**Background**

A cochlear implant's electrode array has to enter the inner ear slowly and evenly. A surgeon's hand cannot hold such a rate, and jerks can damage hearing that is left. A maker of surgical equipment wants a single-use insertion robot that is fixed to the skull and feeds the array. It will sell to hospitals that own its console and pedal. Volume: 1,500 a year.

**Goals**

- Feed at 0.1 to 1 mm/s, in and out, to a depth of 30 mm, with 0.2 N of push when wet.
- Set the array's outlet 12 to 20 mm ahead of the mount and at least 5 mm below the bone's surface. Aim it 40° each way. Hold that aim during feeding.
- Once on the bone, set up by gloved hand, without tools.
- Release the lead at once by hand.
- Cut the drive within 50 ms of the pedal's release, even if software hangs.

**Constraints**

- Lead: round silicone, 1.3 mm, 50 to 70 Shore A. Array: up to 1 mm thick. Only the lead may be gripped. Both its ends are occupied, so it enters and leaves sideways.
- Console: isolated 5 V on a nine-contact USB type A socket, with a hold-to-run pedal. Draw up to 0.5 W; cord at least 2 m.
- Bone: fixings at most 5 mm deep; contact within 18 × 12 mm.
- Size without cord, aimed straight ahead: 105 mm long, 32 mm wide, 42 mm above the bone. Mass with plug, without cord: 35 g.
- View: the working end over the wound fits 22 × 17 mm seen from above, and its last 15 mm is at most 5.5 mm thick.
- Loads: 30 N rearward pull on the cord; 10 N from a leaning hand.
- Blood and saline must not reach the circuits. Metal entering the wound is insulated from them (IEC 60601-1).
- Surfaces stay below 43 °C in a 25 °C room.
- Ethylene oxide sterilisation.

**Design reasoning**

**What the ear and the hands ask**

The feed is gentle: 0.2 N. The hands around it are not: 30 N on the cord, 10 N on the housing. So I separate a light working end, which yields by friction when knocked, from a stiff body that locks by shape.

**1. Two wheels feed the lead**

A carriage that grips the lead needs 15 mm of slim guide, 30 mm of stroke and about 5 mm of grip. With the outlet 5 mm below the bone it stands 45 mm above it, over the 42 mm allowed. Two wheels have no stroke.

- The axes are 5.5 mm apart and the grooves 4.8 mm across at the root, which leaves a nip of 0.7 mm for the 1.3 mm lead.
- One turn feeds π × 4.8 = 15.1 mm, so 24° a second gives 1 mm/s.
- I estimate a pinch of 1.3 N. Wet, at friction 0.3, that is 0.39 N, and the idler's bearings take about 0.13 N. Some 0.25 N is left. Slip then also limits the force on the ear.

**2. The motor stays out of the surgeon's view**

The 8 mm gearmotor is 26 mm long with a 5 mm shaft. Lying in the working end, it breaks the 22 mm limit; upright, it needs bevel gears in the wet. It goes in a pod on the skull and drives through a 0.6 mm torque cable.

- Demand at the wheel: 0.2 N × 2.4 mm = 0.5 N mm, about 0.5 for the shaft seal and 0.6 for both wheels' bearings. That is 1.6 N mm plus the cable's drag.
- Supply: 5 N mm rated, 10 peak. The cable is rated at 15 N mm.
- A stepper with 20 × 256 = 5,120 steps a turn holds the rate without an encoder: 340 steps a second at 1 mm/s.
- At full current the coils give off 1.2 W. Over some 0.004 m² of pod, at 10 W/m²K, that is 30 K of rise, too hot. Half current gives 0.3 W. It may also halve the torque to 2.5 N mm, which leaves 0.9 N mm for the cable's drag in a bent arm; that drag has to be measured.

**3. Aiming without a clamp**

A clamped ball joint needs a second hand and kinks the cable at one point. A 2.5 mm stainless gooseneck, 16 mm free, bends 45° on a radius of about 20 mm and holds by friction. The feed's reaction is 0.2 N × 32 mm = 6.4 N mm against its 30 N mm.

The head also rolls on the arm's end. A slit spring sleeve squeezes the ferrule's 3.35 mm spigot with an estimated 125 N: 125 × 0.12 × 1.675 mm = 25 N mm, or 17 with the sleeve's bore 0.05 mm too wide. The motor's peak is 10 N mm, so a bound wheel stalls the motor and does not turn the head.

**4. A clip that takes the lead from the side**

The head is two clear polycarbonate halves on an upright hinge, each with one wheel, half the lead's track and half a guide. Clear plastic shows the lead. Opened 24°, the wheels' rims part by at least 2.5 mm. The inner faces stand apart, 0.1 mm at the hinge and 0.42 mm at the nose, so the spring's force lands on the lead and not on plastic. The guide tapers from 5 to 3.5 mm.

Aiming lifts the outlet, so the guide ends 33.2 mm below the wheels' axes. Rolled 40° to the worse side, the outlet is then 33.2 × cos 40° − 2.75 × sin 40° − 18.6 = 5.1 mm below the bone with a straight arm, and 3.3 mm with the arm 4° up, as drawn. So a rolled head needs the arm straight or tipped slightly down; 3° down gives 6.3 mm. With a straight arm, a guide 6 mm shorter would leave 0.5 mm.

**5. A slide that a snagged cord cannot move**

A friction clamp that grips both sides at μ = 0.2 has to squeeze with 75 N to resist 30 N. Instead a rocker on each side sets a square tooth in a rack on the pod, with eight locks at 2 mm. Each tooth takes 15 N on a 0.67 mm lever: 10 N mm over 0.81 mm³ is 12 MPa in PC-ABS. The flanks lean along the tooth's swing, so a pull runs through the pivot and does not lift the tooth.

A leaf spring in the cradle pushes the pod aslant with about 19 N, against lips, grooves and one sill, and takes out the play. Fully forward, 16 N upward × 13 mm / 82 mm = 2.5 N at the head would tip the pod. The gooseneck gives way first, at about 1 N.

**6. A small foot on the bone**

Two captive titanium screws stand 10 mm apart, with two standoffs 4.7 mm behind them. They touch the bone within about 15.5 × 8.5 mm and go 4.5 mm deep.

- Cord pull: 30 N × 25 mm / 4.7 mm = 160 N, or 80 N a screw.
- Hand on the pod's rear end, with the pod 14 mm back: 10 N × 73 mm / 4.7 mm = 155 N, or 78 N a screw.

I estimate that each screw holds 170 N.

**7. Keeping current and fluid apart**

An acetal coupler with two blind bores leaves 1 mm of plastic between the motor's shaft and the cable. The shells are bonded on a lap. An O-ring on the root cup closes the cable's way into the pod, and the shells squeeze the cord's collar.

The pedal gets its own core in the cord, which alone turns on the motor's supply. The console must therefore put the pedal's contact on a spare contact of its socket. Whether the hospitals' consoles do so has to be asked of the buyer; without it the motor stays dead.

**Making 1,500 a year**

- Cradle, rockers, shells: PC-ABS, injection moulded. One cavity each covers the year and gives smooth, closed surfaces. The shells part at the pod's seam in plain two-plate moulds; the cradle needs slides for windows and grooves. Pivot and detent holes are drilled.
- Head halves: polycarbonate in polished moulds. Bearing holes are drilled and the roll socket is reamed, since moulded draft would spoil their fit.
- Coupler: moulded acetal.
- Root cup and ferrule: turned stainless 303. Wheel pins: turned from stainless 304 tube, journals ground. Hubs: turned nylon, with silicone treads moulded on.
- Slide spring and friction sleeve: laser-cut 301 strip, formed. Clip and detent springs: wound wire.
- Control board: four-layer FR4, 0.8 mm thick, soldered by reflow.
- Bought: gearmotor, gooseneck, torque cable and its crimp sleeve, screws, pins, balls, O-ring, connectors and a 2.5 m cord.

**Putting it together**

1. Stake the slide spring in the cradle and start the bone screws.
2. Bond cup and ferrule on the gooseneck. Bond the friction sleeve in the drive half, let it cure, push the half on the greased ferrule and press in the roll pin.
3. Weld the cable into the drive wheel's pin, lay the wheel in the drive half, thread the cable through from the front, and press the pin into the hub.
4. Crimp the cable's sleeve behind the cup and fit the O-ring.
5. Pin the idler wheel in its half; add clip spring, idler half and hinge pin.
6. Join the coupler to motor and cable, and bond motor and cup in the lower shell.
7. Lay the board on its pegs. Plug in the motor from the rear and the cord from above; four and five ways cannot be swapped. Bond on the upper shell.
8. Put spring and ball in each rocker, set it in its window and bond in its pin. Unlock both rockers, lower the pod into the cradle at its rear stop and slide it forward.

Nothing is serviced: the unit is used once.

**Against the brief**

| Target | Verdict |
|---|---|
| 0.1 to 1 mm/s, 30 mm, both ways | Stroke met; rate, 34 to 340 steps a second, to be tested with the cable's drag; a 30 mm array starts with its tip at the guide's outlet, and the wheels grip only the lead |
| 0.2 N wet | To be tested; 0.25 N estimated, a thin margin |
| Outlet 12 to 20 mm ahead, 5 mm below bone | Met with a straight arm: 7.5 to 21.5 mm, 14.6 mm, or 5.1 mm when rolled 40° (6.3 mm tipped 3° down); missed when tipped 40° |
| Aim 40° each way, held | 45°; holding torque to be tested |
| Tool-free setting, sideways lead, quick release | By hand: about 3 N on a rocker, 9 N on the slide; 2.5 mm between open wheels for a 1.3 mm lead; gloved release to be tested |
| Drive cut in 50 ms | To be tested; 20 ms expected, if the console passes on the pedal's contact |
| 0.5 W; 2 m cord | 0.3 W motor + 0.15 W logic, to be tested; 2.5 m, met |
| Bone: 5 mm deep, 18 × 12 mm | Met |
| 105 × 32 × 42 mm | Met with a straight arm: 94 × 27.5 (unlocked) × 37 mm |
| 35 g | 30 g estimated; to be weighed |
| Working end 22 × 17 mm; 5.5 mm guide | Met with a straight arm, the head upright and the clip shut: 19 × 14 mm; under 5 mm; the 17 mm width is missed when rolled 40° |
| 30 N and 10 N | Calculated for a rearward pull and a hand, to be tested in bone; a vertical pull on the cord is missed |
| Fluid, insulation, 43 °C, sterilisation | To be tested |

Open in use, and to be agreed with the buyer:

- Steps are counted, so a slipping lead goes unnoticed by the controller. If watching it through the clear head isn't enough, the idler needs a turn sensor.
- The head rolls about the drive wheel's axis, which moves a gripped lead by 0.04 mm a degree. It must be aimed before the array enters the cochlea.
- Opening the clip takes about 2.5 N, more than the gooseneck holds, so the head needs a supporting finger. If that jerks the array in trials, the finger pads must be longer.
- The locks have 0.1 mm of backlash, held only by the slide's drag, 5 N when wet. A harder tug on the cord can jerk the array by that much, so the teeth have to wedge in their notches.

Missed, and to be settled before release; the model has only the front pair of screws:

- Tipped 40° up, the outlet leaves the wound, and tipped down it swings back to the mount: does the buyer need that tilt? If so, the head has to tip about a point near the outlet, not with the arm.
- Rolled 40°, the guide alone reaches 33.2 × sin 40° = 21 mm sideways, over the 17 mm of view: does that limit apply then? If so, the arm has to run lower over the bone, so that the guide can be shorter.
- The foot is short. A 30 N pull straight down on the cord, with the pod back, would put 30 × 73 / 4.7 = 466 N on two screws that hold 340 N, and an upward pull is worse. Leading the cord off to the rear can't rule out a snag, so the foot needs a second pair of screws at the rear of the 12 mm of contact allowed. There, 8.9 mm behind the front edge of contact, an upward pull would put 30 × 80 / 8.9 = 270 N on that pair; its hold in bone, the room for its heads in the cradle's front walls and the driver's way past the pod are still to be worked out.

design.py (build123d, millimetres) builds the pieces and their assembly, and ends with product, the parts list, where each made piece names the folder of its shop programs. Its other words: bodies: what moves as one, the first standing still; joins: how the copies of a body hold; joints: a tree, each at 0 in the pose drawn; after: joints that move first; holds_by: the pair that keeps a setting, or hand, or load; lifts_off: kept on by its weight, or free to be pulled out; stops: copies that meet at the end of a range; couples: gears, screws, belts and cables; followers: pushed along until they touch; springs: their two ends; cables: drawn only; order: each copy with the way it comes from, and how far; show: about six seconds of the product at work; stands: false if it is held, hung or bolted down; mounted: what a wall, door or bench holds; comes_out: pulls right out; bends: pressed aside as the other moves; in_place: wound, tied or threaded where it sits; yearly: how many are made in a year; spec: the ratings, loads, sizes and flows of such a product; turn: leaves its place by turning; lead: screwed in along its way; drives: what moves each axis; tools: tool points with their payload. Part 1 of 2:

FILE: design.py
import functools
import math
from bisect import bisect
from itertools import accumulate

from build123d import *


# Skull-mounted drive unit that feeds a cochlear electrode array. X runs from the head to the cord.
# Cradle and pod are drawn about the pod's nose, the head about the nip of its wheels.
NOSE_HEIGHT = 72
DRAFT = 1
LOW = (Align.CENTER, Align.CENTER, Align.MIN)
HIGH = (Align.CENTER, Align.CENTER, Align.MAX)

# Cradle: its outside as half sections (y, z) from the keel line up, and its rim in side view (x, z)
FOOT_SECTION = [(0, -13.4), (4.4, -13.4), (7.1, -12.7), (8.3, -8), (10.4, -0.5), (11.5, 5), (10.9, 12.5)]
CRADLE_SECTION = [(0, -9.1), (3.3, -8.7), (6.4, -7.3), (9.2, -4.4), (11.2, 0), (12, 5), (11.2, 12.5)]
CRADLE_BLEND = [(-12, 0), (-3, 0), (4, 0.3), (12, 0.76), (21, 1), (57, 1)]  # x, share of the second section
FOOT_FRONT, FOOT_TOP, FOOT_HALF = -10.8, -11.3, 8
FRONT_RIM = [(-3, FOOT_TOP), (1, 0.5), (6, 10.7)]
TOP_RIM = [FRONT_RIM[-1], (28, 11.7), (54, 8.8)]
REAR_RIM = [TOP_RIM[-1], (55.2, 2), (49.6, -9.6)]
FOOT_BLEND_R, FRONT_CORNER_R, REAR_CORNER_R, RIM_R = 4, 4, 5, 0.8
CHANNEL_R, CHANNEL_FLOOR, MOUTH_FLARE, MOUTH_X = 9.15, -7, 0.9, 8.4
WINDOW_X, WINDOW_Z, WINDOW_LENGTH, WINDOW_HEIGHT = 24, 5.35, 30.2, 7.3
BEVEL_Y, BEVEL_ANGLE = 11.15, 30  # round each window
WINDOW_CLEAR, LEDGE_Y = 25.6, 10.35  # a ledge at each end of the window stops the rocker's swing
# The pod is held down at both ends: its rails by a lip over each window, its rear lugs by a groove in each wall
LIP_Y, LIP_TOP, LIP_X = 7.9, 11.1, 12.6
GUIDE_GROOVE_X, GUIDE_GROOVE_Y, GUIDE_GROOVE_FLOOR, GUIDE_GROOVE_TOP = 36, 10.3, 1.7, 3.8
RIM_RIB_Y, RIM_RIB_END = 9.1, 35.4  # behind the lip, it thickens the rim beside the detent's seat
# The pod's side bears on the near sill; the far sill ends ahead of the lower shell's gate vestige
SILL_Y, SILL_END = {-1: 7.63, 1: 7.8}, {-1: 53.5, 1: 42}
SLOT_START, SLOT_WIDTH = 11.8, 3.2  # for the pod's keel
# The pod is set in from above at its rear stop, where its rails stand behind the lips and its lugs behind the grooves
DOCK, DOCK_PLAY = 18.5, 0.3
HOLLOW_X, HOLLOW_LENGTH, HOLLOW_WIDTH = 5.2, 11, 10  # under the front of the floor
SCREW_X, SCREW_Y, SCREW_SEAT = -7.9, 5, -14.1
RECESS_D, RECESS_Y, RECESS_DEPTH = 1.8, 3.2, 0.8  # beside each screw head
BOSS_D, BOSS_END = 5.3, -18.6
STANDOFF_X, STANDOFF_D = -3.2, 2.2
NOTCH_D, NOTCH_Z, REAR_NOTCH_Z = 2.4, 10.8, 11

# Bone screw, self-drilling, 1.6 x 9, as delivered: a land holds its thread, and lets go of it as the head seats.
# Seated it is 4.5 mm in the bone: 2.7 mm of full thread, and the threaded point. Each then holds about 170 N.
SCREW_D, SCREW_LENGTH, SCREW_PITCH, SCREW_POINT = 1.6, 9, 0.6, 1.8
SCREW_HEAD_D, SCREW_HEAD_HEIGHT, SCREW_PILOT, SCREW_NECK, SCREW_DRIVE = 3, 1.3, 1.3, 3.5, 1.5

# Lock rocker, about its pivot, y outward
PIVOT_Y, PIVOT_D, PIVOT_LENGTH, PIVOT_FOOT = 10.3, 1, 10, 0.4
ROCKER_LENGTH, ROCKER_HEIGHT, ROCKER_SWING = 29.2, 6.9, 6
ROCKER_BACK, ROCKER_FACE = -1.1, (2.6, 1.25, 1.9)  # face: front end, crease, rear end
ROCKER_RIBS = (9.9, 11.9)
# The lock is a square tooth in a square notch. Their flanks lean along the tooth's swing, within 3 degrees, so a pull or push on the pod
# goes through the pivot and can't lift the tooth, even wet. The two teeth bear about 100 N; the slide's drag holds their backlash
RACK_PITCH, LOCK_STEPS, RACK_DEPTH, LOCK_LEAN, BACKLASH = 2, 7, 1.15, 10, 0.1
TOOTH_X, TOOTH_Y, TOOTH_WIDTH, TOOTH_TIP_Y, TOOTH_LEAD_IN = 11.4, 8.5, 0.95, 8.05, 0.15  # Y from the pod's middle
SLIDE_TRAVEL = LOCK_STEPS * RACK_PITCH
# A sprung ball in the rocker's edge snaps between a seat (locked) and the window's bevel (unlocked), with about 3 N at the pad.
# It stops BALL_Y short of the seat's middle, and so keeps the rocker on its rear ledge. It carries none of the lock's load
BALL_D, BALL_X, BALL_Y, BALL_HOLE, BALL_HOLE_DEPTH, SEAT_D, SEAT_DEPTH = 1.5, 9.5, 0.25, 1.6, 5.7, 1.3, 0.5
DETENT_WIRE, DETENT_D, DETENT_COILS, DETENT_FREE = 0.3, 1.5, 10, 5.9  # 4 N, with the rocker against its window's other side
BALL_Z = WINDOW_HEIGHT / 2 + 0.03 - math.sqrt((BALL_D / 2) ** 2 - (SEAT_D / 2 - BALL_Y) ** 2)
DETENT_FOOT = ROCKER_HEIGHT / 2 - BALL_HOLE_DEPTH
DETENT_LENGTH = BALL_Z - math.sqrt((BALL_D / 2) ** 2 - (DETENT_D / 2 - DETENT_WIRE) ** 2) - DETENT_FOOT

# Slide spring: a leaf in the cradle's floor pushes the pod aslant with 19 N, up against lips and grooves and across against the near sill.
# It bears 11 mm or more inside these seats at every lock, so the pod leaves them only at 180 N mm in pitch (2.5 N at the head)
# and 115 N mm in yaw, while the gooseneck gives way at 1 N. The drag is 5 N wet and 9 N dry. The leaf's hump runs on a flat track;
# past the last notch it has to climb a catch, to a pull of 11 to 16 N, and then ramps let it go slack before the pod is free
LEAF_X, LEAF_TILT, LEAF_OFFSET, LEAF_SPAN, LEAF_WIDTH, LEAF_THICKNESS, LEAF_PRELOAD = 36.5, 33, 0.25, 24, 3.4, 0.5, 0.8
LEAF_SLOPE, HUMP_BEND, HUMP_R, HUMP_FLANK = 3.5, 12, 2, 0.55  # the legs' slope keeps them off the pocket's floor, at the catch too
LEAF_HOLE_X, LEAF_HOLE_D, STUD_D, STUD_HEAD_D, STUD_HEAD = -10.2, 1.4, 0.9, 2, 0.3
TRACK_R, TRACK_X, TRACK_WALL = 6.8, (4, 52), 1.3
CATCH_X, CATCH_HEIGHT, CATCH_CREST, CATCH_FLANK = LEAF_X - SLIDE_TRAVEL - 1.45, 0.15, 0.3, 0.5

# Pod; its top and belly are rows of x, half width, crown, fullness
POD_WALL, POD_HALF, POD_END = 1.1, 7.7, 55.8
RAIL_Z, RAIL_TOP, RAIL_Y = 1.9, WINDOW_Z + WINDOW_HEIGHT / 2, 9
RAIL_X, LUG_X, LUG_Y = (8.5, 38), (37, 49.5), GUIDE_GROOVE_Y - 0.2
RAMP_LENGTH, RAMP_DROP = 2.4, 1  # at the front of rails and lugs
CORD_Z, CORD_D = 6.5, 2.8
NOSE_R, NOSE_LENGTH, NOSE_EDGE_R = 4.9, 5.7, 0.7
POD_SEAM = [(-40, 0), (NOSE_LENGTH, 0), (RAIL_X[0] - 0.1, RAIL_Z), (LUG_X[1] + 0.1, RAIL_Z), (53.4, CORD_Z), (100, CORD_Z)]
LAP, LAP_THICKNESS, LAP_HEIGHT = [(9, 6.36), (11, 6.47), (45, 6.47), (49.5, 6.42), (52.5, 6.12)], 0.9, 1.1  # the lip that is bonded in the upper shell (x, y)
POD_TOP = [(-0.2, NOSE_R, NOSE_R, 2), (1.8, 5.1, 5.1, 2), (3.2, 5.6, 5.9, 2), (4.3, 6.4, 8, 2.3), (6, 7.2, 11, 2.6), (8, 7.5, 12.6, 2.9),
           (11, POD_HALF, 13.2, 3.2), (15.5, POD_HALF, 13.8, 3.2), (19.5, POD_HALF, 15.8, 3.1), (23, POD_HALF, 17.6, 3.1),
           (25.7, POD_HALF, 18.1, 3.2), (28.5, POD_HALF, 17.7, 3.2), (33, POD_HALF, 15.6, 3.2), (37, POD_HALF, 13.4, 3.2),
           (42, POD_HALF, 12.3, 3.3), (49.5, POD_HALF, 12.5, 3.8), (51, 7.6, 11.5, 3.6), (54, 7.3, 11, 3.2), (POD_END, 6.6, 10.3, 3)]
POD_BELLY = [(-0.2, NOSE_R, -NOSE_R, 2), (1.8, 5.1, -5.1, 2), (3.2, 5.6, -5.3, 2), (4.3, 6.4, -5.5, 2.1), (6, 7.2, -6.1, 2.2), (8, 7.5, -6.5, 2.3),
             (11, POD_HALF, -6.8, 2.3), (45, POD_HALF, -6.8, 2.3), (49.5, POD_HALF, -5.4, 2.3), (51, 7.6, -4.2, 2.3),
             (54, 7.3, -0.4, 2.4), (POD_END, 6.6, 2.6, 2.6)]
KEEL_LENGTH, KEEL_END, KEEL_PLAY = 5, -8.4, 0.2

# Inside the pod
MOTOR_X, MOTOR_D, MOTOR_FLATS, GEARHEAD_LENGTH, MOTOR_LENGTH = 15, 8, 7.2, 13, 26
PILOT_D, PILOT_LENGTH, SHAFT_D, SHAFT_FLAT, SHAFT_LENGTH = 4, 1.5, 2, 0.75, 5
BULKHEAD_X, BULKHEAD, SADDLE_X = (14.2, 38), 1.4, 21
BOARD_X, BOARD_HALF, BOARD_CORNER, BOARD_Z, BOARD_THICKNESS = (7.5, 45.2), 5.9, 1.5, 4.4, 0.8
PEG_Y, PEG_D, PEG_HEIGHT, BOARD_SEAT = 5.1, 1.2, 2.6, 2.5
POST_X, POST_D = 23.5, 1.8
SOCKET_DEPTH, SOCKET_HEIGHT, PLUG_OUT, WIRE_Z = 4.25, 2.9, 1.8, 1.4  # JST SH
MOTOR_WAYS, MOTOR_SOCKET_X, CORD_WAYS, CORD_SOCKET_X = 4, 44.4, 5, 28  # the cord's plug is too wide for the motor's socket
COLLAR_WAIST, COLLAR_D, COLLAR_OUT, COLLAR_SQUEEZE = 3.9, 5, 1.7, 0.1
# The coupler is of acetal and its two bores are blind: it insulates the motor from all metal that goes into the wound,
# with 1 mm of wall and over 4 mm of creepage. Its skirt runs on a seal on the root cup, which shuts the cable's way to the pod.
COUPLER_X, COUPLER_D, COUPLER_LENGTH, COUPLER_BORE_DEPTH, COUPLER_GRIP, SKIRT_BORE, SKIRT_DEPTH = 13, 5.4, 8.9, 3.2, 0.02, 3.2, 2.2
SLEEVE_FLATS, SLEEVE_LENGTH = 1.4, 2.4
SLEEVE_X = COUPLER_X - COUPLER_LENGTH + SKIRT_DEPTH
SEAL_X, SEAL_BORE, SEAL_CORD, SEAL_ROOT_D, SEAL_GROOVE = 5, 1.5, 1, 1.6, 1.3  # drags with 0.5 N mm

# Arm
ARM_D, ARM_BORE, ARM_TURN, ARM_VALLEY = 2.5, 0.75, 0.65, 0.04
ARM_HALF = 8.05  # the wound tube bends all along its free length; it is drawn to bend at its middle
ARM_PITCH, ARM_RANGE, ARM_TWIST = 4, 45, 10
ARM_SEAT_D = ARM_D + 0.05
CUP_D, CUP_LENGTH, CUP_DEPTH, CUP_FLANGE_D, CUP_FLANGE_X, SPIGOT_D, CUP_WAY = 3.8, 6.1, 2.8, 5, (1.7, 3), 3.05, 0.8
TORQUE_CABLE_D, CABLE_BORE, CABLE_WAY, CABLE_FLEX = 0.6, 0.65, 1, 2

# Head: rows of x, bottom, top, half width, fullness
# Each half stands off the track's plane by SPLIT behind the hinge, and from there by more and more, up to JAW_GAP at the nose.
# So the jaws could shut 2.3 degrees further, 0.26 mm at the wheels, and the lead takes the spring's whole pinch.
SPLIT, JAW_GAP = 0.05, 0.21
HEAD_FRONT = [(-3.9, -3.8, 3, 4.6, 3), (-3.5, -5, 3.9, 5.1, 3.2), (-2.6, -6, 4.45, 5.4, 3.6), (0, -6.5, 4.45, 5.5, 3.7), (4, -6.7, 4.3, 5.5, 3.5)]
IDLER_TAIL = [(7.7, -6.9, 4.15, 6.1, 3.6), (11.4, -5.9, 4.15, 7.3, 4), (13.3, -3.9, 4.15, 7.8, 4), (14.3, -1.6, 3.6, 7.9, 4)]
DRIVE_TAIL = [(7.7, -6.7, 4.15, 5.55, 3.4), (11.4, -5.6, 4.15, 5.6, 3.4), (13.5, -4.2, 4, 5.6, 3.4), (14.9, -3.2, 3.3, 5.6, 3.4)]
HEAD_TOP = 4.55
EAR_Y = (3.4, 4.9)
EAR = [(1.1, 3.2), (5.5, 7.8), (10.2, 9.8), (13.5, 8.3), (14.6, 4.6), (14.2, 2.2)]
DIMPLE_AT, DIMPLE_D, DIMPLE_DEPTH = (10, 7.3), 1.3, 0.2  # in each ear
GRIP_RIBS = [((8.1, -4.7), (10.1, -1.1), (9.7, 2.3)), ((9.8, -4.3), (11.5, -0.9), (11.1, 2.3)), ((11.4, -3.7), (12.9, -0.6), (12.5, 2.3))]
GRIP_RIB_WIDTH = 0.85
GUIDE_EXIT, GUIDE_NECK, GUIDE_D, GUIDE_TIP_D, TRACK_D, TRACK_LEAD_IN = -33.2, -8.2, 5, 3.5, 1.6, 0.25  # rolled 40 degrees, the exit is still 5 mm below the bone
GUIDE_BLEND = [(-10, 2, 1.7), (-8.8, 2.5, 2), (-7.8, 2.95, 2.25), (-7.1, 3.6, 2.45), (-6.6, 4.5, 2.6), (-6.2, 5.6, 2.7)]  # z, rear edge, half width
HEAD_FACE, PIN_RECESS_D, HINGE_RECESS_D = -3.8, 2.5, 2.3

# Inside the head
# The wheels grip the 1.3 mm lead, never the array. At the pinch of 1.3 N, lead (50 to 70 Shore A) and treads share 0.45 to 0.6 mm of squeeze,
# of 0.8 that the jaws allow; the rims stay apart. Less the idler's bearings, that pushes a wet lead (friction 0.3) with 0.25 N.
WHEEL_Y, WHEEL_D, WHEEL_ROOT_D, TREAD_WIDTH, TREAD_GROOVE, WHEEL_WINDOW = 2.75, 5.2, 4.8, 2.4, 1.1, 5.85
HUB_D, HUB_LENGTH = 2.8, 4.2  # of nylon: the pin's knurl goes in lightly, as only the window's wall backs the hub
HUB_BORE, AXLE_X, AXLE_LENGTH, AXLE_BORE, JOURNAL_BORE, AXLE_PLAY, KNURL_LENGTH = 1.5, -3.6, 7.6, 1.55, 1.85, 0.07, 1.5
AXLE_D, JOURNAL_D, JOURNAL_LENGTH, KNURL_D = AXLE_BORE - AXLE_PLAY, JOURNAL_BORE - AXLE_PLAY, -HUB_LENGTH / 2 - AXLE_X, HUB_BORE + 0.05
HINGE_X, HINGE_D, HINGE_LENGTH, KNUCKLE_R, CLIP_OPEN = 6.6, 1.5, 10, 1.85, 24
LUG_Z, KNUCKLE_Z = ((-6.35, -5.15), (3.15, 4.35)), (-5, -1)
BACKSTOP_Z, BACKSTOP_THICKNESS, BACKSTOP_X, BACKSTOP_REACH = 3.5, 1.1, TRACK_D / 2 + 0.05, 2.2  # a lead laid against them lies in the track
SPRING_WIRE, SPRING_R, SPRING_PITCH, SPRING_LEG, SPRING_Z, SPRING_PRELOAD = 0.5, 1.1, 0.53, 3, -0.7, 52  # pinches with 1.3 N, past play and friction
SPRING_WRAP = 6 * 360 + 180 - CLIP_OPEN
# Roll joint: the ferrule runs in a reamed socket, and a slit sleeve of spring strip, wound ROLL_GRIP too small, squeezes its greased spigot with 125 N.
# That holds 25 to 40 N mm (friction 0.12 to 0.2), wet or dry, against the motor's peak of 10: a bound wheel stalls the motor.
# Its bore is gauged to within 0.05, which leaves 17 N mm at worst. It is full hard, and bears on the spigot with only 3 MPa.
# The sleeve is bonded in the socket along its back. A cross pin through its notches and the ferrule's groove keeps the head on.
FERRULE_D, FERRULE_X, FERRULE_LENGTH, FERRULE_DEPTH, SOCKET_BORE, SOCKET_CORED = 3.96, 8.7, 7.5, 2.4, 4, 3.8
SOCKET_FLOOR = FERRULE_X - 0.15
ROLL_D, ROLL_LENGTH, ROLL_LEAD_IN, ROLL_GRIP = 3.35, 4.45, 0.15, 0.15
FRICTION_LENGTH, FRICTION_STRIP, FRICTION_WRAP, FRICTION_NOTCH, FRICTION_NOTCH_ANGLE = 4.2, 0.3, 344, 1.2, 43
ROLL_PIN_X, ROLL_PIN_Z, ROLL_PIN_D, ROLL_PIN_LENGTH, NECK_D, NECK_WIDTH = 10.95, -1.75, 1, 4, 2.3, 1.1

# The implant's lead and array, in the head's frame (x, z)
LEAD_D, ARRAY_D = 1.3, (1, 0.7)
LEAD_TAIL = [(0, 5), (0.8, 17), (2.1, 31), (3.3, 43.5), (4.8, 57.3)]
ARRAY = [(0, GUIDE_EXIT), (-0.1, -37.5), (-1.1, -42.1), (-1.5, -47.1), (-1.9, -52.2), (-1.8, -55.8), (-1.1, -57.6)]

# USB type A plug
USB_SHELL, USB_GRIP, USB_SHEET = (12, 4.5, 12), (16, 8, 19), 0.3


# ---------------------------------------------------------------- sculpted bodies

def arch(x, y0, y1, base, crown, n, rake):
    """Half a section across X, from y0 to y1 at base. n = 2 is an ellipse, 4 is boxy. Its sides and its plane lean for draft."""
    y, half, high = (y0 + y1) / 2, (y1 - y0) / 2, crown - base
    lean = math.tan(math.radians(1.5 * DRAFT)) * abs(high)
    turns = [k * math.pi / 400 for k in range(401)]
    rise = [math.sin(t) ** (2 / n) if 0 < k < 400 else 0 for k, t in enumerate(turns)]
    fine = [Vector(x + rake * abs(high) * r, y + (half - lean * r) * math.copysign(abs(math.cos(t)) ** (2 / n), math.cos(t)), base + high * r)
            for t, r in zip(turns, rise)]
    run = [0, *accumulate((b - a).length for a, b in zip(fine, fine[1:]))]
    spots = [(bisect(run, s := run[-1] * k / 14) - 1, s) for k in range(1, 14)]
    points = [fine[0], *(fine[i] + (fine[i + 1] - fine[i]) * ((s - run[i]) / (run[i + 1] - run[i])) for i, s in spots), fine[-1]]
    ways = [Vector(way * rake * abs(high), -lean, way * high).normalized() * (run[-1] / 14) for way in (1, -1)]
    return Wire([Edge.make_spline(points, ways, parameters=list(range(15)), scale=False), Edge.make_line(points[-1], points[0])])


def even(rows, count):
    """Rows at even steps, on curves that pass through the given ones and never overshoot them."""
    steps = [math.hypot(b[0] - a[0], max(abs(v - u) for u, v in zip(a[1:], b[1:]))) for a, b in zip(rows, rows[1:])]
    rates = [[(v - u) / h for u, v in zip(a, b)] for a, b, h in zip(rows, rows[1:], steps)]
    slopes = [rates[0], *([2 * p * q / (p + q) if p * q > 0 else 0 for p, q in zip(a, b)] for a, b in zip(rates, rates[1:])), rates[-1]]
    out = []
    for i in range(count):
        s, k = i * sum(steps) / (count - 1), 0
        while k < len(steps) - 1 and s > steps[k]:
            s, k = s - steps[k], k + 1
        t, h = s / steps[k], steps[k]
        out.append([(1 + 2 * t) * (1 - t) ** 2 * a + t * (1 - t) ** 2 * h * p + t * t * (3 - 2 * t) * b + t * t * (t - 1) * h * q
                    for a, b, p, q in zip(rows[k], rows[k + 1], slopes[k], slopes[k + 1])])
    return out


def half_body(rows, at=Plane.XY):
    """A smooth solid through rows of (x, y0, y1, base, crown, n), with draft on its end faces."""
    rake, last = math.tan(math.radians(2 * DRAFT)), len(rows) - 1
    return Solid.make_loft([at * arch(*row, rake * (1 - 2 * k / last)) for k, row in enumerate(rows)])


def between(points, x):
    k = min(max(bisect([p[0] for p in points], x), 1), len(points) - 1)
    (x0, a), (x1, b) = points[k - 1], points[k]
    return a + (b - a) * (x - x0) / (x1 - x0)


def turned(outline):
    """A solid of revolution about Z from points (radius, z)."""
    with BuildPart() as solid:
        with BuildSketch(Plane.XZ):
            with BuildLine():
                Polyline(*outline, close=True)
            make_face()
        revolve(axis=Axis.Z)
    return solid.part


def prism(plane, outline, amount, taper=0):
    """An outline drawn out along the plane's z, narrowing by the taper angle."""
    points = [Vector(p) for p in outline]
    hand = math.copysign(1, sum(a.cross(b).Z for a, b in zip(points, points[1:] + points[:1])))
    normals = [Vector(0, 0, hand).cross(b - a).normalized() for a, b in zip(points, points[1:] + points[:1])]
    inset = amount * math.tan(math.radians(taper))
    far = [p + (m + n) * (inset / (1 + m.dot(n))) + Vector(0, 0, amount) for p, m, n in zip(points, normals[-1:] + normals, normals)]
    if not taper:
        return plane * Solid.extrude(Face(Wire.make_polygon(points)), (0, 0, amount))
    return plane * Solid.make_loft([Wire.make_polygon(points), Wire.make_polygon(far)], ruled=True)


def drill_hole(plane, d, depth):
    """The room of a drilled hole, from the plane's origin along its z, with the drill's point."""
    return plane * turned([(0, -1), (d / 2, -1), (d / 2, depth), (0, depth + 0.3 * d)])


ALONG_X = Location((0, 0, 0), (0, 90, 0))  # lays a turned piece's z along x


# ---------------------------------------------------------------- cradle

HUMP_SLOPE, HUMP_MID_R = LEAF_SLOPE + HUMP_BEND, HUMP_R + LEAF_THICKNESS / 2
HUMP_HALF = (Vector(2 * HUMP_MID_R * math.sin(math.radians(HUMP_SLOPE)), 2 * HUMP_MID_R * (1 - math.cos(math.radians(HUMP_SLOPE)))) + Vector(HUMP_FLANK, 0).rotate(Axis.Z, HUMP_SLOPE)
             + Vector(0, HUMP_R + LEAF_THICKNESS).rotate(Axis.Z, LEAF_SLOPE) - Vector(0, HUMP_R))  # from the leg's underside to the crown
LEAF_LEG = (LEAF_SPAN / 2 - HUMP_HALF.X) / math.cos(math.radians(LEAF_SLOPE))
LEAF_HEIGHT = LEAF_LEG * math.sin(math.radians(LEAF_SLOPE)) + HUMP_HALF.Y
LEAF = Rot(LEAF_TILT, 0, 0) * Pos(LEAF_X, LEAF_OFFSET, -TRACK_R - LEAF_HEIGHT)  # the middle of the pocket's floor


def leaf_eye():
    """The leaf's underside at its hole."""
    return LEAF * Location((-LEAF_SPAN / 2, 0, 0), (0, -LEAF_SLOPE, 0)) * Pos(LEAF_SPAN / 2 + LEAF_HOLE_X, 0, 0)


def cradle_hull():
    run = [0, *accumulate(math.dist(a, b) for a, b in zip(CRADLE_SECTION, CRADLE_SECTION[1:]))]
    wires = []
    for x, share in even(CRADLE_BLEND, 24):
        side = [(a + (c - a) * share, b + (d - b) * share) for (a, b), (c, d) in zip(FOOT_SECTION, CRADLE_SECTION)]
        points = [(x, -y, z) for y, z in side[:0:-1]] + [(x, y, z) for y, z in side]
        curve = Edge.make_spline(points, parameters=[-s for s in run[:0:-1]] + run)
        wires.append(Wire([curve, Edge.make_line(points[-1], points[0])]))
    return Solid.make_loft(wires)


def channel(grow=0):
    """The trough in which the pod slides; its mouth flares toward the foot."""
    lean = math.radians(DRAFT)
    with BuildPart() as trough:
        for x, flare in ((-2, MOUTH_FLARE), (MOUTH_X, 0), (100, 0)):
            r = CHANNEL_R + flare + grow
            y, z = r * math.cos(lean), CHANNEL_FLOOR - grow + r * (1 - math.sin(lean))
            with BuildSketch(Plane.YZ.offset(x)):
                with BuildLine():
                    ThreePointArc((-y, z), (0, CHANNEL_FLOOR - grow), (y, z))
                    Polyline((y, z), (y + 40 * math.tan(lean), z + 40), (-y - 40 * math.tan(lean), z + 40), (-y, z))
                make_face()
        loft(ruled=True)
    return trough.part


def toe_cut():
    """Rounds the foot's front corners and breaks its top edge."""
    with BuildPart() as cut:
        with Locations((SCREW_X, 0, FOOT_TOP + 0.3)):
            Box(10, 24, 5, align=(Align.MAX, Align.CENTER, Align.MAX))
        for z, inset in ((FOOT_TOP - 5, 0.15), (FOOT_TOP - 0.35, 0), (FOOT_TOP + 0.4, 0.75)):
            with BuildSketch(Plane.XY.offset(z)):
                with Locations((FOOT_FRONT + 10, 0)):
                    RectangleRounded(20 - 2 * inset, 2 * (FOOT_HALF - inset), FOOT_HALF - SCREW_Y + 0.1 - inset)
        loft(ruled=True, mode=Mode.SUBTRACT)
    return cut.part


def keel_slot():
    """Its ends stop the keel."""
    length = KEEL_PLAY + KEEL_LENGTH + DOCK
    with BuildPart() as slot:
        with BuildSketch(Plane.XY.offset(CHANNEL_FLOOR + 1)):
            with Locations((SLOT_START + length / 2, 0)):
                SlotOverall(length, SLOT_WIDTH)
        extrude(amount=-5, taper=0.6 * DRAFT)
    return slot.part


def leaf_pocket():
    """Its walls lean out from the mould's pull, and the lower one from the leaf's slanted stroke."""
    half, long, rise = LEAF_WIDTH / 2 + 0.1, LEAF_SPAN / 2 + 0.3, 3
    lean = rise * math.tan(math.radians(LEAF_TILT + 3 * DRAFT))
    floor = [(LEAF * Pos(x, y, 0)).position for x, y in ((-long, -half), (long, -half), (long, half), (-long, half))]
    mouth = [p + Vector(x, y, rise) for p, (x, y) in zip(floor, ((-0.2, -lean), (0.2, -lean), (0.2, 0.2), (-0.2, 0.2)))]
    return Solid.make_loft([Wire.make_polygon(floor), Wire.make_polygon(mouth)], ruled=True)


def leaf_stud(staked):
    """The stud that keeps the slide spring in its pocket: as moulded, or with its end melted to a head."""
    top = leaf_eye() * Pos(0, 0, LEAF_THICKNESS)
    axis = leaf_eye() * Pos(0, 0, LEAF_THICKNESS / 2)
    head = top * turned([(0, 0), (STUD_HEAD_D / 2, 0), (STUD_HEAD_D / 2 - STUD_HEAD, STUD_HEAD), (0, STUD_HEAD)])
    with BuildPart() as stud:
        with Locations(axis.position + Vector(0, 0, -0.8)):
            Cylinder(STUD_D / 2, 0.8 + LEAF_THICKNESS / 2 + 0.05 + head.volume / (math.pi * STUD_D ** 2 / 4), align=LOW)
        if staked:
            split(bisect_by=Plane(top).offset(0.05), keep=Keep.BOTTOM)
            add(head)
    return stud.part


def window(side, reach=1.3):
    """The opening for a rocker, with a ledge at each end and a bevel round its mouth. The rear ledge ends above the guide groove."""
    plane = Plane((WINDOW_X, 0, WINDOW_Z), x_dir=(1, 0, 0), z_dir=(0, side, 0))
    with BuildPart() as opening:
        inner = LIP_Y - 0.4
        draft = (BEVEL_Y - inner) * math.tan(math.radians(0.6 * DRAFT))
        for y, grow in ((inner, 0), (BEVEL_Y, draft), (BEVEL_Y + reach, draft + reach * math.tan(math.radians(BEVEL_ANGLE)))):
            with BuildSketch(plane.offset(y)):
                SlotOverall(WINDOW_LENGTH + 2 * grow, WINDOW_HEIGHT + 2 * grow)
        loft(ruled=True)
        with Locations(plane.offset(LEDGE_Y)):
            with Locations((WINDOW_CLEAR / 2 + 2, side * (WINDOW_Z - GUIDE_GROOVE_TOP - 5)), (-WINDOW_CLEAR / 2 - 2, 0)):
                Box(4, 10, 4, align=HIGH, mode=Mode.SUBTRACT)
    return opening.part


def guide_groove(side, end=60):
    """It opens to the rear, and its floor is the top of the sill. Its roof is the lug's seat and has no draft."""
    draft, inner = (end - GUIDE_GROOVE_X) * math.tan(math.radians(0.6 * DRAFT)), LIP_Y - 0.6
    with BuildPart() as groove:
        for x, grow in ((GUIDE_GROOVE_X, 0), (end, draft)):
            with BuildSketch(Plane.YZ.offset(x)):
                with Locations((side * (inner + GUIDE_GROOVE_Y) / 2, GUIDE_GROOVE_TOP)):
                    Rectangle(GUIDE_GROOVE_Y - inner + 2 * grow, GUIDE_GROOVE_TOP - GUIDE_GROOVE_FLOOR + grow, align=(Align.CENTER, Align.MAX))
        loft(ruled=True)
    return groove.part


@functools.cache
def cradle_moulding():
    with BuildPart() as cradle:
        add(cradle_hull())
        with BuildSketch(Plane.XZ) as side_view:
            with BuildLine():
                Polyline(REAR_RIM[-1], (40, -20), (-14, -20), (-14, FOOT_TOP), FRONT_RIM[0])
                for rim in (FRONT_RIM, TOP_RIM, REAR_RIM):
                    ThreePointArc(*rim)
            make_face()
            for rim, radius in ((FRONT_RIM, FOOT_BLEND_R), (TOP_RIM, FRONT_CORNER_R), (REAR_RIM, REAR_CORNER_R)):
                fillet(side_view.vertices().sort_by_distance(rim[0])[0], radius)
        extrude(amount=15, both=True, mode=Mode.INTERSECT)
        fillet(cradle.faces().filter_by(GeomType.BSPLINE).sort_by(SortBy.AREA)[-1].edges(), RIM_R)
        add(toe_cut(), mode=Mode.SUBTRACT)
        add(channel(), mode=Mode.SUBTRACT)
        # a sill below each window and a lip above it guide the pod's rail; the sill ends in a ramp
        with BuildSketch(Plane.XY.offset(WINDOW_Z + 1)):
            for y, end in ((LIP_Y, RAIL_X[0] + DOCK - DOCK_PLAY), (RIM_RIB_Y, RIM_RIB_END)):
                with Locations(*[((LIP_X + end) / 2, side * (y + PIVOT_Y) / 2) for side in (1, -1)]):
                    Rectangle(end - LIP_X, PIVOT_Y - y)
        extrude(amount=LIP_TOP - WINDOW_Z - 1, taper=0.6 * DRAFT)
        for side, y in SILL_Y.items():
            end = SILL_END[side]
            ramp = [(0, -4), (0, 3), (end - 3.8, 3), (end, -1), (end, -4)]
            plan = [(LIP_X, y), (end - 2.5, y), (end - 0.5, y + 1.9), (LIP_X, y + 1.9)]
            add(prism(Plane.XY.offset(-3), [(x, side * y) for x, y in plan], 7, 0.6 * DRAFT) & prism(Plane.XZ.offset(-20), ramp, 40))
            add(window(side), mode=Mode.SUBTRACT)
            add(guide_groove(side), mode=Mode.SUBTRACT)
        add([keel_slot(), leaf_pocket()], mode=Mode.SUBTRACT)
        # index notch over each pivot, with its groove down the wall, and a shallower notch over each detent
        with Locations(Plane.XZ * Pos(WINDOW_X, NOTCH_Z + NOTCH_D / 2), Plane.XZ * Pos(WINDOW_X + BALL_X, REAR_NOTCH_Z + NOTCH_D / 2)):
            Cylinder(NOTCH_D / 2, 30, mode=Mode.SUBTRACT)
        for side in (1, -1):
            with Locations(Location((WINDOW_X, side * 11.95, 10.2), (4 * side, 0, 0))):
                Cylinder(0.6, 4, mode=Mode.SUBTRACT)
        with BuildSketch(Plane.XY.offset(CHANNEL_FLOOR - 2)):
            with Locations((HOLLOW_X, 0)):
                RectangleRounded(HOLLOW_LENGTH, HOLLOW_WIDTH, 2)
        extrude(amount=-6, taper=-5, mode=Mode.SUBTRACT)
        # screw bosses and standoffs
        top = FOOT_TOP - 0.9
        for y in (SCREW_Y, -SCREW_Y):
            with Locations((SCREW_X, y, 0)):
                add(turned([(0, top), (BOSS_D / 2 - 0.15, top), (BOSS_D / 2, top - 0.3), (BOSS_D / 2 - 0.15, BOSS_END + 0.3), (BOSS_D / 2 - 0.45, BOSS_END), (0, BOSS_END)]))
            with Locations((STANDOFF_X, y, 0)):
                add(turned([(0, top), (STANDOFF_D / 2 + 0.4, top), (STANDOFF_D / 2, BOSS_END + 0.3), (STANDOFF_D / 2 - 0.3, BOSS_END), (0, BOSS_END)]))
            with BuildSketch(Plane.XY.offset(top)):
                with Locations(((SCREW_X + STANDOFF_X) / 2 + 0.9, y)):
                    Rectangle(2.6, 1.3)
            extrude(amount=BOSS_END + 0.8 - top, taper=DRAFT)
            with Locations((SCREW_X, y, 0)):
                add(screw_hole(), mode=Mode.SUBTRACT)
            with Locations((SCREW_X, math.copysign(RECESS_Y, y), FOOT_TOP - RECESS_DEPTH)):
                Cone(RECESS_D / 2 - 0.05, RECESS_D / 2 + 0.05, 2 * RECESS_DEPTH, align=LOW, mode=Mode.SUBTRACT)
    return cradle.part


def screw_hole():
    """Counterbore, clearance, and the land that keeps the screw captive."""
    head, clear, land = SCREW_HEAD_D / 2 + 0.15, SCREW_D / 2 + 0.1, SCREW_SEAT - SCREW_NECK
    return turned([(0, FOOT_TOP + 1), (head + 0.1, FOOT_TOP + 1), (head, SCREW_SEAT), (clear + 0.03, SCREW_SEAT), (clear, land + SCREW_DRIVE + 0.2),
                   (SCREW_PILOT / 2, land + SCREW_DRIVE), (SCREW_PILOT / 2, land), (clear, land - 0.1), (clear + 0.05, BOSS_END - 1), (0, BOSS_END - 1)])


def cradle_holes():
    """Drilled down through each rim into the sill: the pivot's hole and the detent's seat, as x, y, top, diameter, depth."""
    seat_floor = WINDOW_Z - WINDOW_HEIGHT / 2 - SEAT_DEPTH
    return [hole for y in (PIVOT_Y, -PIVOT_Y) for hole in ((WINDOW_X, y, NOTCH_Z, PIVOT_D + 0.05, NOTCH_Z - PIVOT_FOOT),
                                                           (WINDOW_X + BALL_X, y, REAR_NOTCH_Z, SEAT_D, REAR_NOTCH_Z - seat_floor))]


def make_cradle(staked=True):
    with BuildPart() as cradle:
        add([cradle_moulding(), leaf_stud(staked)])
        for x, y, top, d, depth in cradle_holes():
            add(drill_hole(Plane((x, y, top), z_dir=(0, 0, -1)), d, depth), mode=Mode.SUBTRACT)
    return cradle.part


def make_slide_spring():
    """As fitted: its ends on the pocket's floor at z = 0, its hump on the pod."""
    with BuildPart() as leaf:
        with BuildSketch(Plane.XZ):
            with BuildLine():
                start, r = Vector(-LEAF_SPAN / 2, 0), HUMP_R + LEAF_THICKNESS
                for off, root_r, crown_r in ((0, r, HUMP_R), (LEAF_THICKNESS, HUMP_R, r)):
                    leg = PolarLine(start + Vector(0, off).rotate(Axis.Z, LEAF_SLOPE), LEAF_LEG, LEAF_SLOPE)
                    root = JernArc(leg @ 1, leg % 1, root_r, HUMP_BEND)
                    flank = PolarLine(root @ 1, HUMP_FLANK, HUMP_SLOPE)
                    crown = JernArc(flank @ 1, flank % 1, crown_r, -2 * HUMP_SLOPE)
                    flank = PolarLine(crown @ 1, HUMP_FLANK, -HUMP_SLOPE)
                    root = JernArc(flank @ 1, flank % 1, root_r, HUMP_BEND)
                    PolarLine(root @ 1, LEAF_LEG, -LEAF_SLOPE)
                for end in (1, -1):
                    Line((end * start.X, 0), Vector(end * start.X, 0) + Vector(0, LEAF_THICKNESS).rotate(Axis.Z, end * LEAF_SLOPE))
            make_face()
        extrude(amount=LEAF_WIDTH / 2, both=True)
        with Locations(LEAF.inverse() * leaf_eye()):
            Cylinder(LEAF_HOLE_D / 2, 2, mode=Mode.SUBTRACT)
    return leaf.part


def make_bone_screw():
    r, neck = SCREW_HEAD_D / 2, SCREW_PILOT / 2 - 0.03
    with BuildPart() as screw:
        add(turned([(0, SCREW_HEAD_HEIGHT), (0.6 * r, SCREW_HEAD_HEIGHT - 0.1), (r, SCREW_HEAD_HEIGHT - 0.5), (r, 0), (neck, 0),
                    (neck, -SCREW_NECK), (SCREW_D / 2, -SCREW_NECK), (SCREW_D / 2, SCREW_POINT - SCREW_LENGTH),
                    (0.5, SCREW_POINT / 2 - SCREW_LENGTH), (0.08, -SCREW_LENGTH), (0, -SCREW_LENGTH)]))
        with Locations((0, 0, SCREW_HEAD_HEIGHT - 0.9)):  # cross recess
            Box(2, 0.45, 1, align=LOW, mode=Mode.SUBTRACT)
            Box(0.45, 2, 1, align=LOW, mode=Mode.SUBTRACT)
    return screw.part


def make_rocker_pin():
    """ISO 2338"""
    with BuildPart() as pin:
        Cylinder(PIVOT_D / 2, PIVOT_LENGTH, align=LOW)
        chamfer(pin.edges().filter_by(GeomType.CIRCLE), PIVOT_D / 10)
    return pin.part


# ---------------------------------------------------------------- lock rocker

def lock_flank(side, y, play=0):
    """The tooth's front (side -1) or rear flank at y, along x from the tooth's middle. With play, that of the rack's notch."""
    return side * (TOOTH_WIDTH + play) / 2 + (y - TOOTH_Y) * math.tan(math.radians(LOCK_LEAN + side * DRAFT))


def rocker_back():
    """The rocker's inner face from front to rear (x, y): each tip has a land for its ledge."""
    ledge, swing, land = LEDGE_Y - PIVOT_Y, math.radians(ROCKER_SWING), WINDOW_CLEAR / 2 - 0.4
    front = [(-x, ledge / math.cos(swing) + x * math.tan(swing)) for x in (30, land)]
    return [*front, (1 - land, 0.2), (-1, ROCKER_BACK), (land - 0.15, ROCKER_BACK), (land + 0.1, ledge), (30, ledge)]


@functools.cache
def rocker_moulding():
    half, (front, crease, rear) = ROCKER_LENGTH / 2, ROCKER_FACE
    with BuildPart() as rocker:
        for y in (ROCKER_BACK - 0.2, front + 1):  # the mould opens along the tooth's lean, so the front end leans too
            draft, lean = (y - ROCKER_BACK + 0.2) * math.tan(math.radians(DRAFT)), (y - crease) * math.tan(math.radians(LOCK_LEAN))
            with BuildSketch(Plane.XZ.offset(-y)):
                with Locations((lean / 2, 0)):
                    SlotOverall(ROCKER_LENGTH - lean - 2 * draft, ROCKER_HEIGHT - 2 * draft)
        loft(ruled=True)
        add(prism(Plane.XY.offset(-5), [(-half - 0.5, front), (0, crease), (half + 0.5, rear), (half + 0.5, 6), (-half - 0.5, 6)], 10), mode=Mode.SUBTRACT)
        pads = rocker.faces().filter_by(lambda f: f.normal_at().Y > 0.9)
        fillet([e for e in pads.edges() if abs(e.center().X) > 1], 0.4)
        add(prism(Plane.XY.offset(-5), [*rocker_back(), (30, -5), (-30, -5)], 10), mode=Mode.SUBTRACT)
        for way, end in ((-1, front), (1, rear)):  # thumb ribs
            slope = Vector(way * (half + 0.5), end - crease, 0).normalized()
            with BuildSketch(Plane((0, crease - 0.1, 0), x_dir=slope, z_dir=(-way * slope.Y, way * slope.X, 0))):
                for x in ROCKER_RIBS:
                    with BuildLine(mode=Mode.PRIVATE) as rib:
                        ThreePointArc((x - 0.6, -2), (x, 0), (x - 0.6, 2))
                    SlotArc(rib.line.edge(), 1)
            extrude(amount=0.45, taper=20)
        flank = [(PIVOT_Y + ROCKER_BACK, 0), (TOOTH_TIP_Y + TOOTH_LEAD_IN, 0), (TOOTH_TIP_Y, -2 * TOOTH_LEAD_IN)]  # lock tooth
        tooth = [(lock_flank(side, y, cut), y - PIVOT_Y) for side in (1, -1) for y, cut in flank[::side]]
        add(prism(Plane((TOOTH_X, 0, 0.75 - ROCKER_HEIGHT / 2)), tooth, ROCKER_HEIGHT - 1.5))
    return rocker.part


def make_lock_rocker():
    with BuildPart() as rocker:
        add(rocker_moulding())
        Cylinder(PIVOT_D / 2 + 0.05, 2 * ROCKER_HEIGHT, mode=Mode.SUBTRACT)
        add(drill_hole(Plane((BALL_X, BALL_Y, ROCKER_HEIGHT / 2), z_dir=(0, 0, -1)), BALL_HOLE, BALL_HOLE_DEPTH), mode=Mode.SUBTRACT)
    return rocker.part


def make_detent_ball():
    with BuildPart() as ball:
        Sphere(BALL_D / 2)
    return ball.part


def make_detent_spring():
    with BuildPart() as spring:
        with BuildSketch():
            Circle(DETENT_D / 2)
            Circle(DETENT_D / 2 - DETENT_WIRE, mode=Mode.SUBTRACT)
        extrude(amount=DETENT_LENGTH)
    return spring.part


# ---------------------------------------------------------------- pod

def pod_rows(side, wall=0):
    """Rows of the upper (side 1) or lower half, reaching a little past the seam; with wall, those of the room inside."""
    rows = even(POD_TOP if side > 0 else POD_BELLY, 48)
    if wall:
        def slope(k, i):
            a, b = rows[max(k - 2, 0)], rows[min(k + 2, len(rows) - 1)]
            return math.hypot(1, (b[i] - a[i]) / (b[0] - a[0]))
        inner = [(r[0], r[1] - wall * slope(k, 1), r[2] - side * wall * slope(k, 2), r[3]) for k, r in enumerate(rows)]
        ends = [[x, *(between([(r[0], r[i]) for r in inner], x) for i in (1, 2, 3))] for x in (NOSE_LENGTH, POD_END - wall)]
        rows = even([ends[0], *(r for r in inner if NOSE_LENGTH + 0.4 < r[0] < POD_END - wall - 0.4), ends[1]], 36)
    return [(x, -half, half, between(POD_SEAM, x) - side * (1 if wall else 0.6), crown, n) for x, half, crown, n in rows]


def pod_side(side):
    """All that lies above (side 1) or below the seam."""
    return prism(Plane.XZ.offset(-60), [*POD_SEAM, (POD_SEAM[-1][0], 60 * side), (POD_SEAM[0][0], 60 * side)], 120)


def rail(side, span, reach, top, rack=()):
    """A rail or lug, whose top bears on the cradle. The ramp at its front draws the pod down on the slide spring as it is docked."""
    start, end = span
    outline = [(start, 5.8), (start, reach - 0.6), (start + 0.8, reach), *rack, (end - 0.5, reach), (end, reach - 0.5), (end, 5.8)]
    with BuildPart() as bar:
        add(prism(Plane.XY.offset(RAIL_Z - 0.1), [(x, side * y) for x, y in outline], top - RAIL_Z + 0.1, 0.6 * DRAFT))
        split(bisect_by=Plane((start + RAMP_LENGTH, 0, top), z_dir=(-RAMP_DROP, 0, RAMP_LENGTH)), keep=Keep.BOTTOM)
        split(bisect_by=Plane((end - 0.3, 0, top), z_dir=(1, 0, 2)), keep=Keep.BOTTOM)
    return bar.part


def rack_outline():
    """The notches in a rail's edge, from front to rear (x, y)."""
    flank = [(RAIL_Y - RACK_DEPTH, BACKLASH), (RAIL_Y - TOOTH_LEAD_IN, BACKLASH), (RAIL_Y, BACKLASH + 2 * TOOTH_LEAD_IN)]
    return [(WINDOW_X + TOOTH_X - k * RACK_PITCH + lock_flank(side, y, play), y) for k in range(LOCK_STEPS, -1, -1) for side in (-1, 1) for y, play in flank[::side]]


def leaf_track(radius, catch=()):
    """All that lies beyond a flat along the pod's belly, square to the slide spring's push."""
    start, end = TRACK_X
    return Rot(LEAF_TILT, 0, 0) * prism(Plane.XZ.offset(-6), [(start, -radius), *catch, (end, -radius), (end, -radius - 3), (start, -radius - 3)], 12)


def lap_plan(side, outer):
    """The lip's outline, with its outer edge moved out by so much."""
    return [(x, side * (y + outer)) for x, y in LAP] + [(x, side * (y - LAP_THICKNESS)) for x, y in LAP[::-1]]


def lap_lips():
    """They stand on the lower shell's rim, locate the upper shell and are bonded inside it."""
    band = [(x, z + LAP_HEIGHT) for x, z in POD_SEAM] + [(x, z - 0.2) for x, z in POD_SEAM[::-1]]
    return [prism(Plane.XY, lap_plan(side, 0), 10) & prism(Plane.XZ.offset(-10), band, 20) for side in (1, -1)]


@functools.cache
def shell_outside(side):
    with BuildPart() as body:
        add(half_body(pod_rows(side)))
        fillet(body.faces().sort_by(Axis.X)[0].edges().sort_by(SortBy.LENGTH)[-1], NOSE_EDGE_R)
        if side > 0:
            for way in (1, -1):
                add(rail(way, RAIL_X, RAIL_Y, RAIL_TOP, rack_outline()))
                add(rail(way, LUG_X, LUG_Y, GUIDE_GROOVE_TOP))
        else:
            flank = [(CATCH_CREST / 2, CATCH_HEIGHT), (CATCH_CREST / 2 + CATCH_FLANK, 0)]
            add(leaf_track(TRACK_R, [(CATCH_X + way * x, -TRACK_R - high) for way in (-1, 1) for x, high in flank[::way]]), mode=Mode.SUBTRACT)
            with BuildSketch(Plane.XY.offset(KEEL_END)):
                with Locations((SLOT_START + KEEL_PLAY + KEEL_LENGTH / 2, 0)):
                    SlotOverall(KEEL_LENGTH, SLOT_WIDTH - 0.5)
            extrude(amount=2.2, taper=-DRAFT)
    return body.part


def shell_seats():
    """Seats at the seam for the arm's cup and the cord's collar."""
    cup, flange, spigot, skirt = CUP_D / 2 + 0.05, CUP_FLANGE_D / 2 + 0.1, SPIGOT_D / 2 + 0.05, COUPLER_D / 2 + 0.25
    (front, rear), wall = CUP_FLANGE_X, COUPLER_X - COUPLER_LENGTH - 0.2
    arm = turned([(0, -2), (cup, -2), (cup, front), (flange, front), (flange, rear + 0.1), (spigot, rear + 0.1), (spigot, wall), (skirt, wall),
                  (skirt, NOSE_LENGTH + 0.6), (0, NOSE_LENGTH + 0.6)])
    cord = turned([(0, POD_END - POD_WALL - 0.8), (COLLAR_WAIST / 2, POD_END - POD_WALL - 0.8), (COLLAR_WAIST / 2, POD_END + 2), (0, POD_END + 2)])
    return [Rot(45, 0, 0) * ALONG_X * arm, Pos(0, 0, CORD_Z) * Rot(45, 0, 0) * ALONG_X * cord]


@functools.cache
def shell_room(side):
    with BuildPart() as room:
        add(half_body(pod_rows(side, POD_WALL)))
        if side > 0:
            board_top = Plane.XY.offset(BOARD_Z + BOARD_THICKNESS)
            pegs = [(x, y) for x in BULKHEAD_X for y in (PEG_Y, -PEG_Y)]
            with BuildSketch(board_top):  # bosses and the post that hold the board down
                with Locations(*[(x, 1.3 * y) for x, y in pegs]):
                    SlotCenterToCenter(0.6 * PEG_Y, 3.2, rotation=90)
                with Locations((POST_X, 0)):
                    Circle(POST_D / 2)
            extrude(amount=14, taper=-0.7 * DRAFT, mode=Mode.SUBTRACT)
            with Locations(board_top):
                with Locations(*pegs):
                    add(turned([(0, -0.1), (PEG_D / 2 + 0.3, -0.1), (PEG_D / 2 + 0.1, 0.3), (PEG_D / 2 + 0.07, 3.6), (0, 3.6)]))
        else:  # the rim is wider where it carries the lips, and the wall thicker behind the slide spring's track
            add([prism(Plane.XY.offset(-7), lap_plan(way, 2), 15, 0.6 * DRAFT).moved(Pos(0, -0.2 * way, 0)) for way in (1, -1)], mode=Mode.SUBTRACT)
            add(leaf_track(TRACK_R - TRACK_WALL), mode=Mode.SUBTRACT)
    return room.part

@functools.cache
def motor_seats():
    """Bulkheads, saddle and rear lug of the lower shell, with the pegs that locate board and upper shell."""
    floor, play = -7, 0.05
    with BuildPart() as seats:
        with BuildSketch(Plane.XY.offset(floor)):
            with Locations(*[(x, 0) for x in BULKHEAD_X]):
                Rectangle(BULKHEAD + 0.1, 16)
            with Locations(*[(x, y) for x in BULKHEAD_X for y in (PEG_Y + 1, -PEG_Y - 1)]):  # the board's seats
                Rectangle(BOARD_SEAT, 3.8)
        extrude(amount=BOARD_Z - floor, taper=0.6 * DRAFT)
        with BuildSketch(Plane.XY.offset(floor)):
            with Locations((SADDLE_X, 0)):
                Rectangle(BULKHEAD - 0.2, 16)
        extrude(amount=RAIL_Z - 0.6 - floor, taper=0.6 * DRAFT)
        with BuildSketch(Plane.YZ):  # trimmed inside the wall, and clear of the upper shell above the seam
            with Locations((0, 0.9)):
                Circle(7)
            with Locations((0, RAIL_Z - 0.3)):
                Rectangle(20, 10, align=(Align.CENTER, Align.MIN), mode=Mode.SUBTRACT)
            Polygon((-6.1, 0), (6.1, 0), (5.9, 6), (-5.9, 6), align=None)
        extrude(amount=POD_END, mode=Mode.INTERSECT)
        for x, r, half in ((BULKHEAD_X[0], PILOT_D / 2, PILOT_D / 2), (SADDLE_X, MOTOR_D / 2, MOTOR_FLATS / 2), (BULKHEAD_X[1], MOTOR_D / 2, MOTOR_D / 2)):
            with BuildSketch(Plane.YZ.offset(x)):
                low = -math.sqrt(r * r - half * half)
                with BuildLine():
                    ThreePointArc((-half - play, low), (0, -r - play), (half + play, low))
                    Polyline((half + play, low), (half + 0.2, 9), (-half - 0.2, 9), (-half - play, low))
                make_face()
            extrude(amount=2, both=True, mode=Mode.SUBTRACT)
        rear = MOTOR_X + MOTOR_LENGTH + 0.05
        add(prism(Plane.XY.offset(-6.1), [(rear - 0.07, -1.5), (rear + 1.3, -1.5), (rear + 1.3, 1.5), (rear - 0.07, 1.5)], 3.7, DRAFT))
        with Locations(*[(x, y, BOARD_Z) for x in BULKHEAD_X for y in (PEG_Y, -PEG_Y)]):
            add(turned([(0, -0.2), (PEG_D / 2, -0.2), (PEG_D / 2 - 0.03, PEG_HEIGHT - 0.3), (PEG_D / 2 - 0.2, PEG_HEIGHT), (0, PEG_HEIGHT)]))
    return seats.part


def shell(side):
    with BuildPart() as half:
        add(shell_outside(side))
        add(pod_side(side), mode=Mode.INTERSECT)
        add(shell_room(side), mode=Mode.SUBTRACT)
        add(shell_seats(), mode=Mode.SUBTRACT)
        if side < 0:
            add([motor_seats(), *lap_lips()])
    return half.part


def make_upper_shell():
    return shell(1)


def make_lower_shell():
    return shell(-1)


# ---------------------------------------------------------------- motor and board
# The gearmotor's front face lies on z = 0; its body runs to +z, its shaft to -z, with the flat toward -x.

def make_gearhead():
    with BuildPart() as head:
        Cylinder(MOTOR_D / 2, GEARHEAD_LENGTH, align=LOW)
        chamfer(head.edges().filter_by(GeomType.CIRCLE), 0.2)
        with Locations((0, MOTOR_FLATS / 2 + 1, 0), (0, -MOTOR_FLATS / 2 - 1, 0)):
            Box(MOTOR_D, 2, 0.7 * GEARHEAD_LENGTH, align=LOW, mode=Mode.SUBTRACT)
        Cylinder(PILOT_D / 2, PILOT_LENGTH, align=HIGH)
        with Locations((0, 0, 2)):
            Cylinder(SHAFT_D / 2 + 0.02, 5, align=HIGH, mode=Mode.SUBTRACT)
    return head.part


def make_stepper_motor():
    r, start, end = MOTOR_D / 2, GEARHEAD_LENGTH, MOTOR_LENGTH
    seam = (start + end) / 2 - 0.6  # between the two phases' cans
    with BuildPart() as motor:
        add(turned([(0, start), (r, start), (r, seam - 0.2), (r - 0.2, seam), (r, seam + 0.2), (r, end - 1.2), (r - 0.3, end - 1.2), (r - 0.3, end), (0, end)]))
        with Locations((0.8, 0, end)):  # terminal block
            Box(1.4, 4.4, 0.6, align=LOW)
    return motor.part


def make_output_shaft():
    with BuildPart() as shaft:
        add(turned([(0, 2), (SHAFT_D / 2, 2), (SHAFT_D / 2, 0.2 - SHAFT_LENGTH), (SHAFT_D / 2 - 0.2, -SHAFT_LENGTH), (0, -SHAFT_LENGTH)]))
        with Locations((-SHAFT_FLAT - 1, 0, -PILOT_LENGTH - 0.4)):
            Box(2, 2, SHAFT_LENGTH, align=HIGH, mode=Mode.SUBTRACT)
    return shaft.part


def coupler_outside():
    r, taper = COUPLER_D / 2, COUPLER_LENGTH * math.tan(math.radians(0.6 * DRAFT))
    return turned([(0, 0), (r, 0), (r - taper, -COUPLER_LENGTH), (0, -COUPLER_LENGTH)])


def shaft_socket():
    """The coupler's bore for the motor's shaft and its flat."""
    r = (SHAFT_D - COUPLER_GRIP) / 2
    with BuildPart() as bore:
        Cylinder(r, COUPLER_BORE_DEPTH, align=HIGH)
        with Locations((COUPLER_GRIP / 2 - SHAFT_FLAT - 1, 0, 0)):
            Box(2, 2, 2 * COUPLER_LENGTH, mode=Mode.SUBTRACT)
        Cone(r - 0.3, r + 0.25, 0.55, align=HIGH)
    return bore.part


def make_coupler():
    """The motor's end lies on z = 0; the skirt and the hexagon socket for the cable's sleeve open toward -z."""
    r, end, floor = SKIRT_BORE / 2, -COUPLER_LENGTH, SKIRT_DEPTH - COUPLER_LENGTH
    with BuildPart() as coupler:
        add(coupler_outside())
        add(shaft_socket(), mode=Mode.SUBTRACT)
        add(turned([(0, end), (r + 0.2, end), (r, end + 0.4), (r, floor), (SLEEVE_FLATS / 2 + 0.3, floor), (SLEEVE_FLATS / 2 - 0.1, floor + 0.4), (0, floor + 0.4)]), mode=Mode.SUBTRACT)
        with BuildSketch(Plane.XY.offset(floor)):
            RegularPolygon((SLEEVE_FLATS - COUPLER_GRIP) / 2, 6, major_radius=False)
        extrude(amount=SLEEVE_LENGTH + 0.1, mode=Mode.SUBTRACT)
    return coupler.part


def make_cable_sleeve():
    """As crimped to a hexagon, in the open behind the root cup, once the cable has been threaded."""
    with BuildPart() as sleeve:
        with BuildSketch():
            RegularPolygon(SLEEVE_FLATS / 2, 6, major_radius=False)
            Circle(TORQUE_CABLE_D / 2, mode=Mode.SUBTRACT)
        extrude(amount=SLEEVE_LENGTH)
    return sleeve.part


def cable_length(length):
    with BuildPart() as cable:
        Cylinder(TORQUE_CABLE_D / 2, length, align=LOW)
    return cable.part


def make_torque_cable_root():
    return cable_length(ARM_HALF - CABLE_FLEX + SLEEVE_X + SLEEVE_LENGTH)


def make_torque_cable_tip():
    return cable_length(ARM_HALF - CABLE_FLEX + FERRULE_X + FERRULE_LENGTH - AXLE_X)


def o_ring(bore, cord):
    with BuildPart() as ring:
        Torus((bore + cord) / 2, cord / 2)
    return ring.part


def make_shaft_seal():
    return o_ring(SEAL_BORE, SEAL_CORD)


def make_control_board():
    with BuildPart() as board:
        with BuildSketch() as outline:
            with Locations((sum(BOARD_X) / 2, 0)):
                Rectangle(BOARD_X[1] - BOARD_X[0], 2 * BOARD_HALF)
            fillet(outline.vertices().group_by(Axis.X)[-1], 0.5)
            chamfer(outline.vertices().group_by(Axis.X)[0], BOARD_CORNER)
            with Locations(*[(x, y) for x in BULKHEAD_X for y in (PEG_Y + 1, -PEG_Y - 1)]):
                SlotCenterToCenter(2, PEG_D + 0.25, rotation=90, mode=Mode.SUBTRACT)
        extrude(amount=BOARD_THICKNESS)
    return board.part


def plug_nose(ways, play):
    """What a plug pushes into its socket, with the rib that keys it. The socket's mouth is at x = 0, its side at z = 0."""
    with BuildPart() as nose:
        with Locations((-1.5, 0, WIRE_Z)):
            Box(3, ways + 1 + 2 * play, 1.7 + 2 * play)
        with Locations((-1.5, 0, 2.3)):
            Box(3, 1.2 + 2 * play, 0.5 + 2 * play)
    return nose.part


def socket(ways, upright):
    with BuildPart() as body:
        Box(SOCKET_DEPTH, ways + 2, SOCKET_HEIGHT, align=(Align.MAX, Align.CENTER, Align.MIN))
        add(plug_nose(ways, 0), mode=Mode.SUBTRACT)
        with Locations((0.1 - SOCKET_DEPTH, 0, SOCKET_HEIGHT) if upright else (-SOCKET_DEPTH - 0.35, 0, 0)):  # solder tails
            with GridLocations(0, 1, 1, ways):
                Box(*((0.2, 0.25, 0.7) if upright else (0.7, 0.25, 0.2)), align=LOW)
    return body.part


def plug(ways):
    with BuildPart() as body:
        add(plug_nose(ways, 0.01))
        with Locations((0, 0, 0.1)):
            Box(PLUG_OUT, ways + 1.4, SOCKET_HEIGHT - 0.2, align=(Align.MIN, Align.CENTER, Align.MIN))
    return body.part


def make_cord_socket():
    return socket(CORD_WAYS, upright=True)


def make_motor_socket():
    return socket(MOTOR_WAYS, upright=False)


def make_cord_plug():
    return plug(CORD_WAYS)


def make_motor_plug():
    return plug(MOTOR_WAYS)
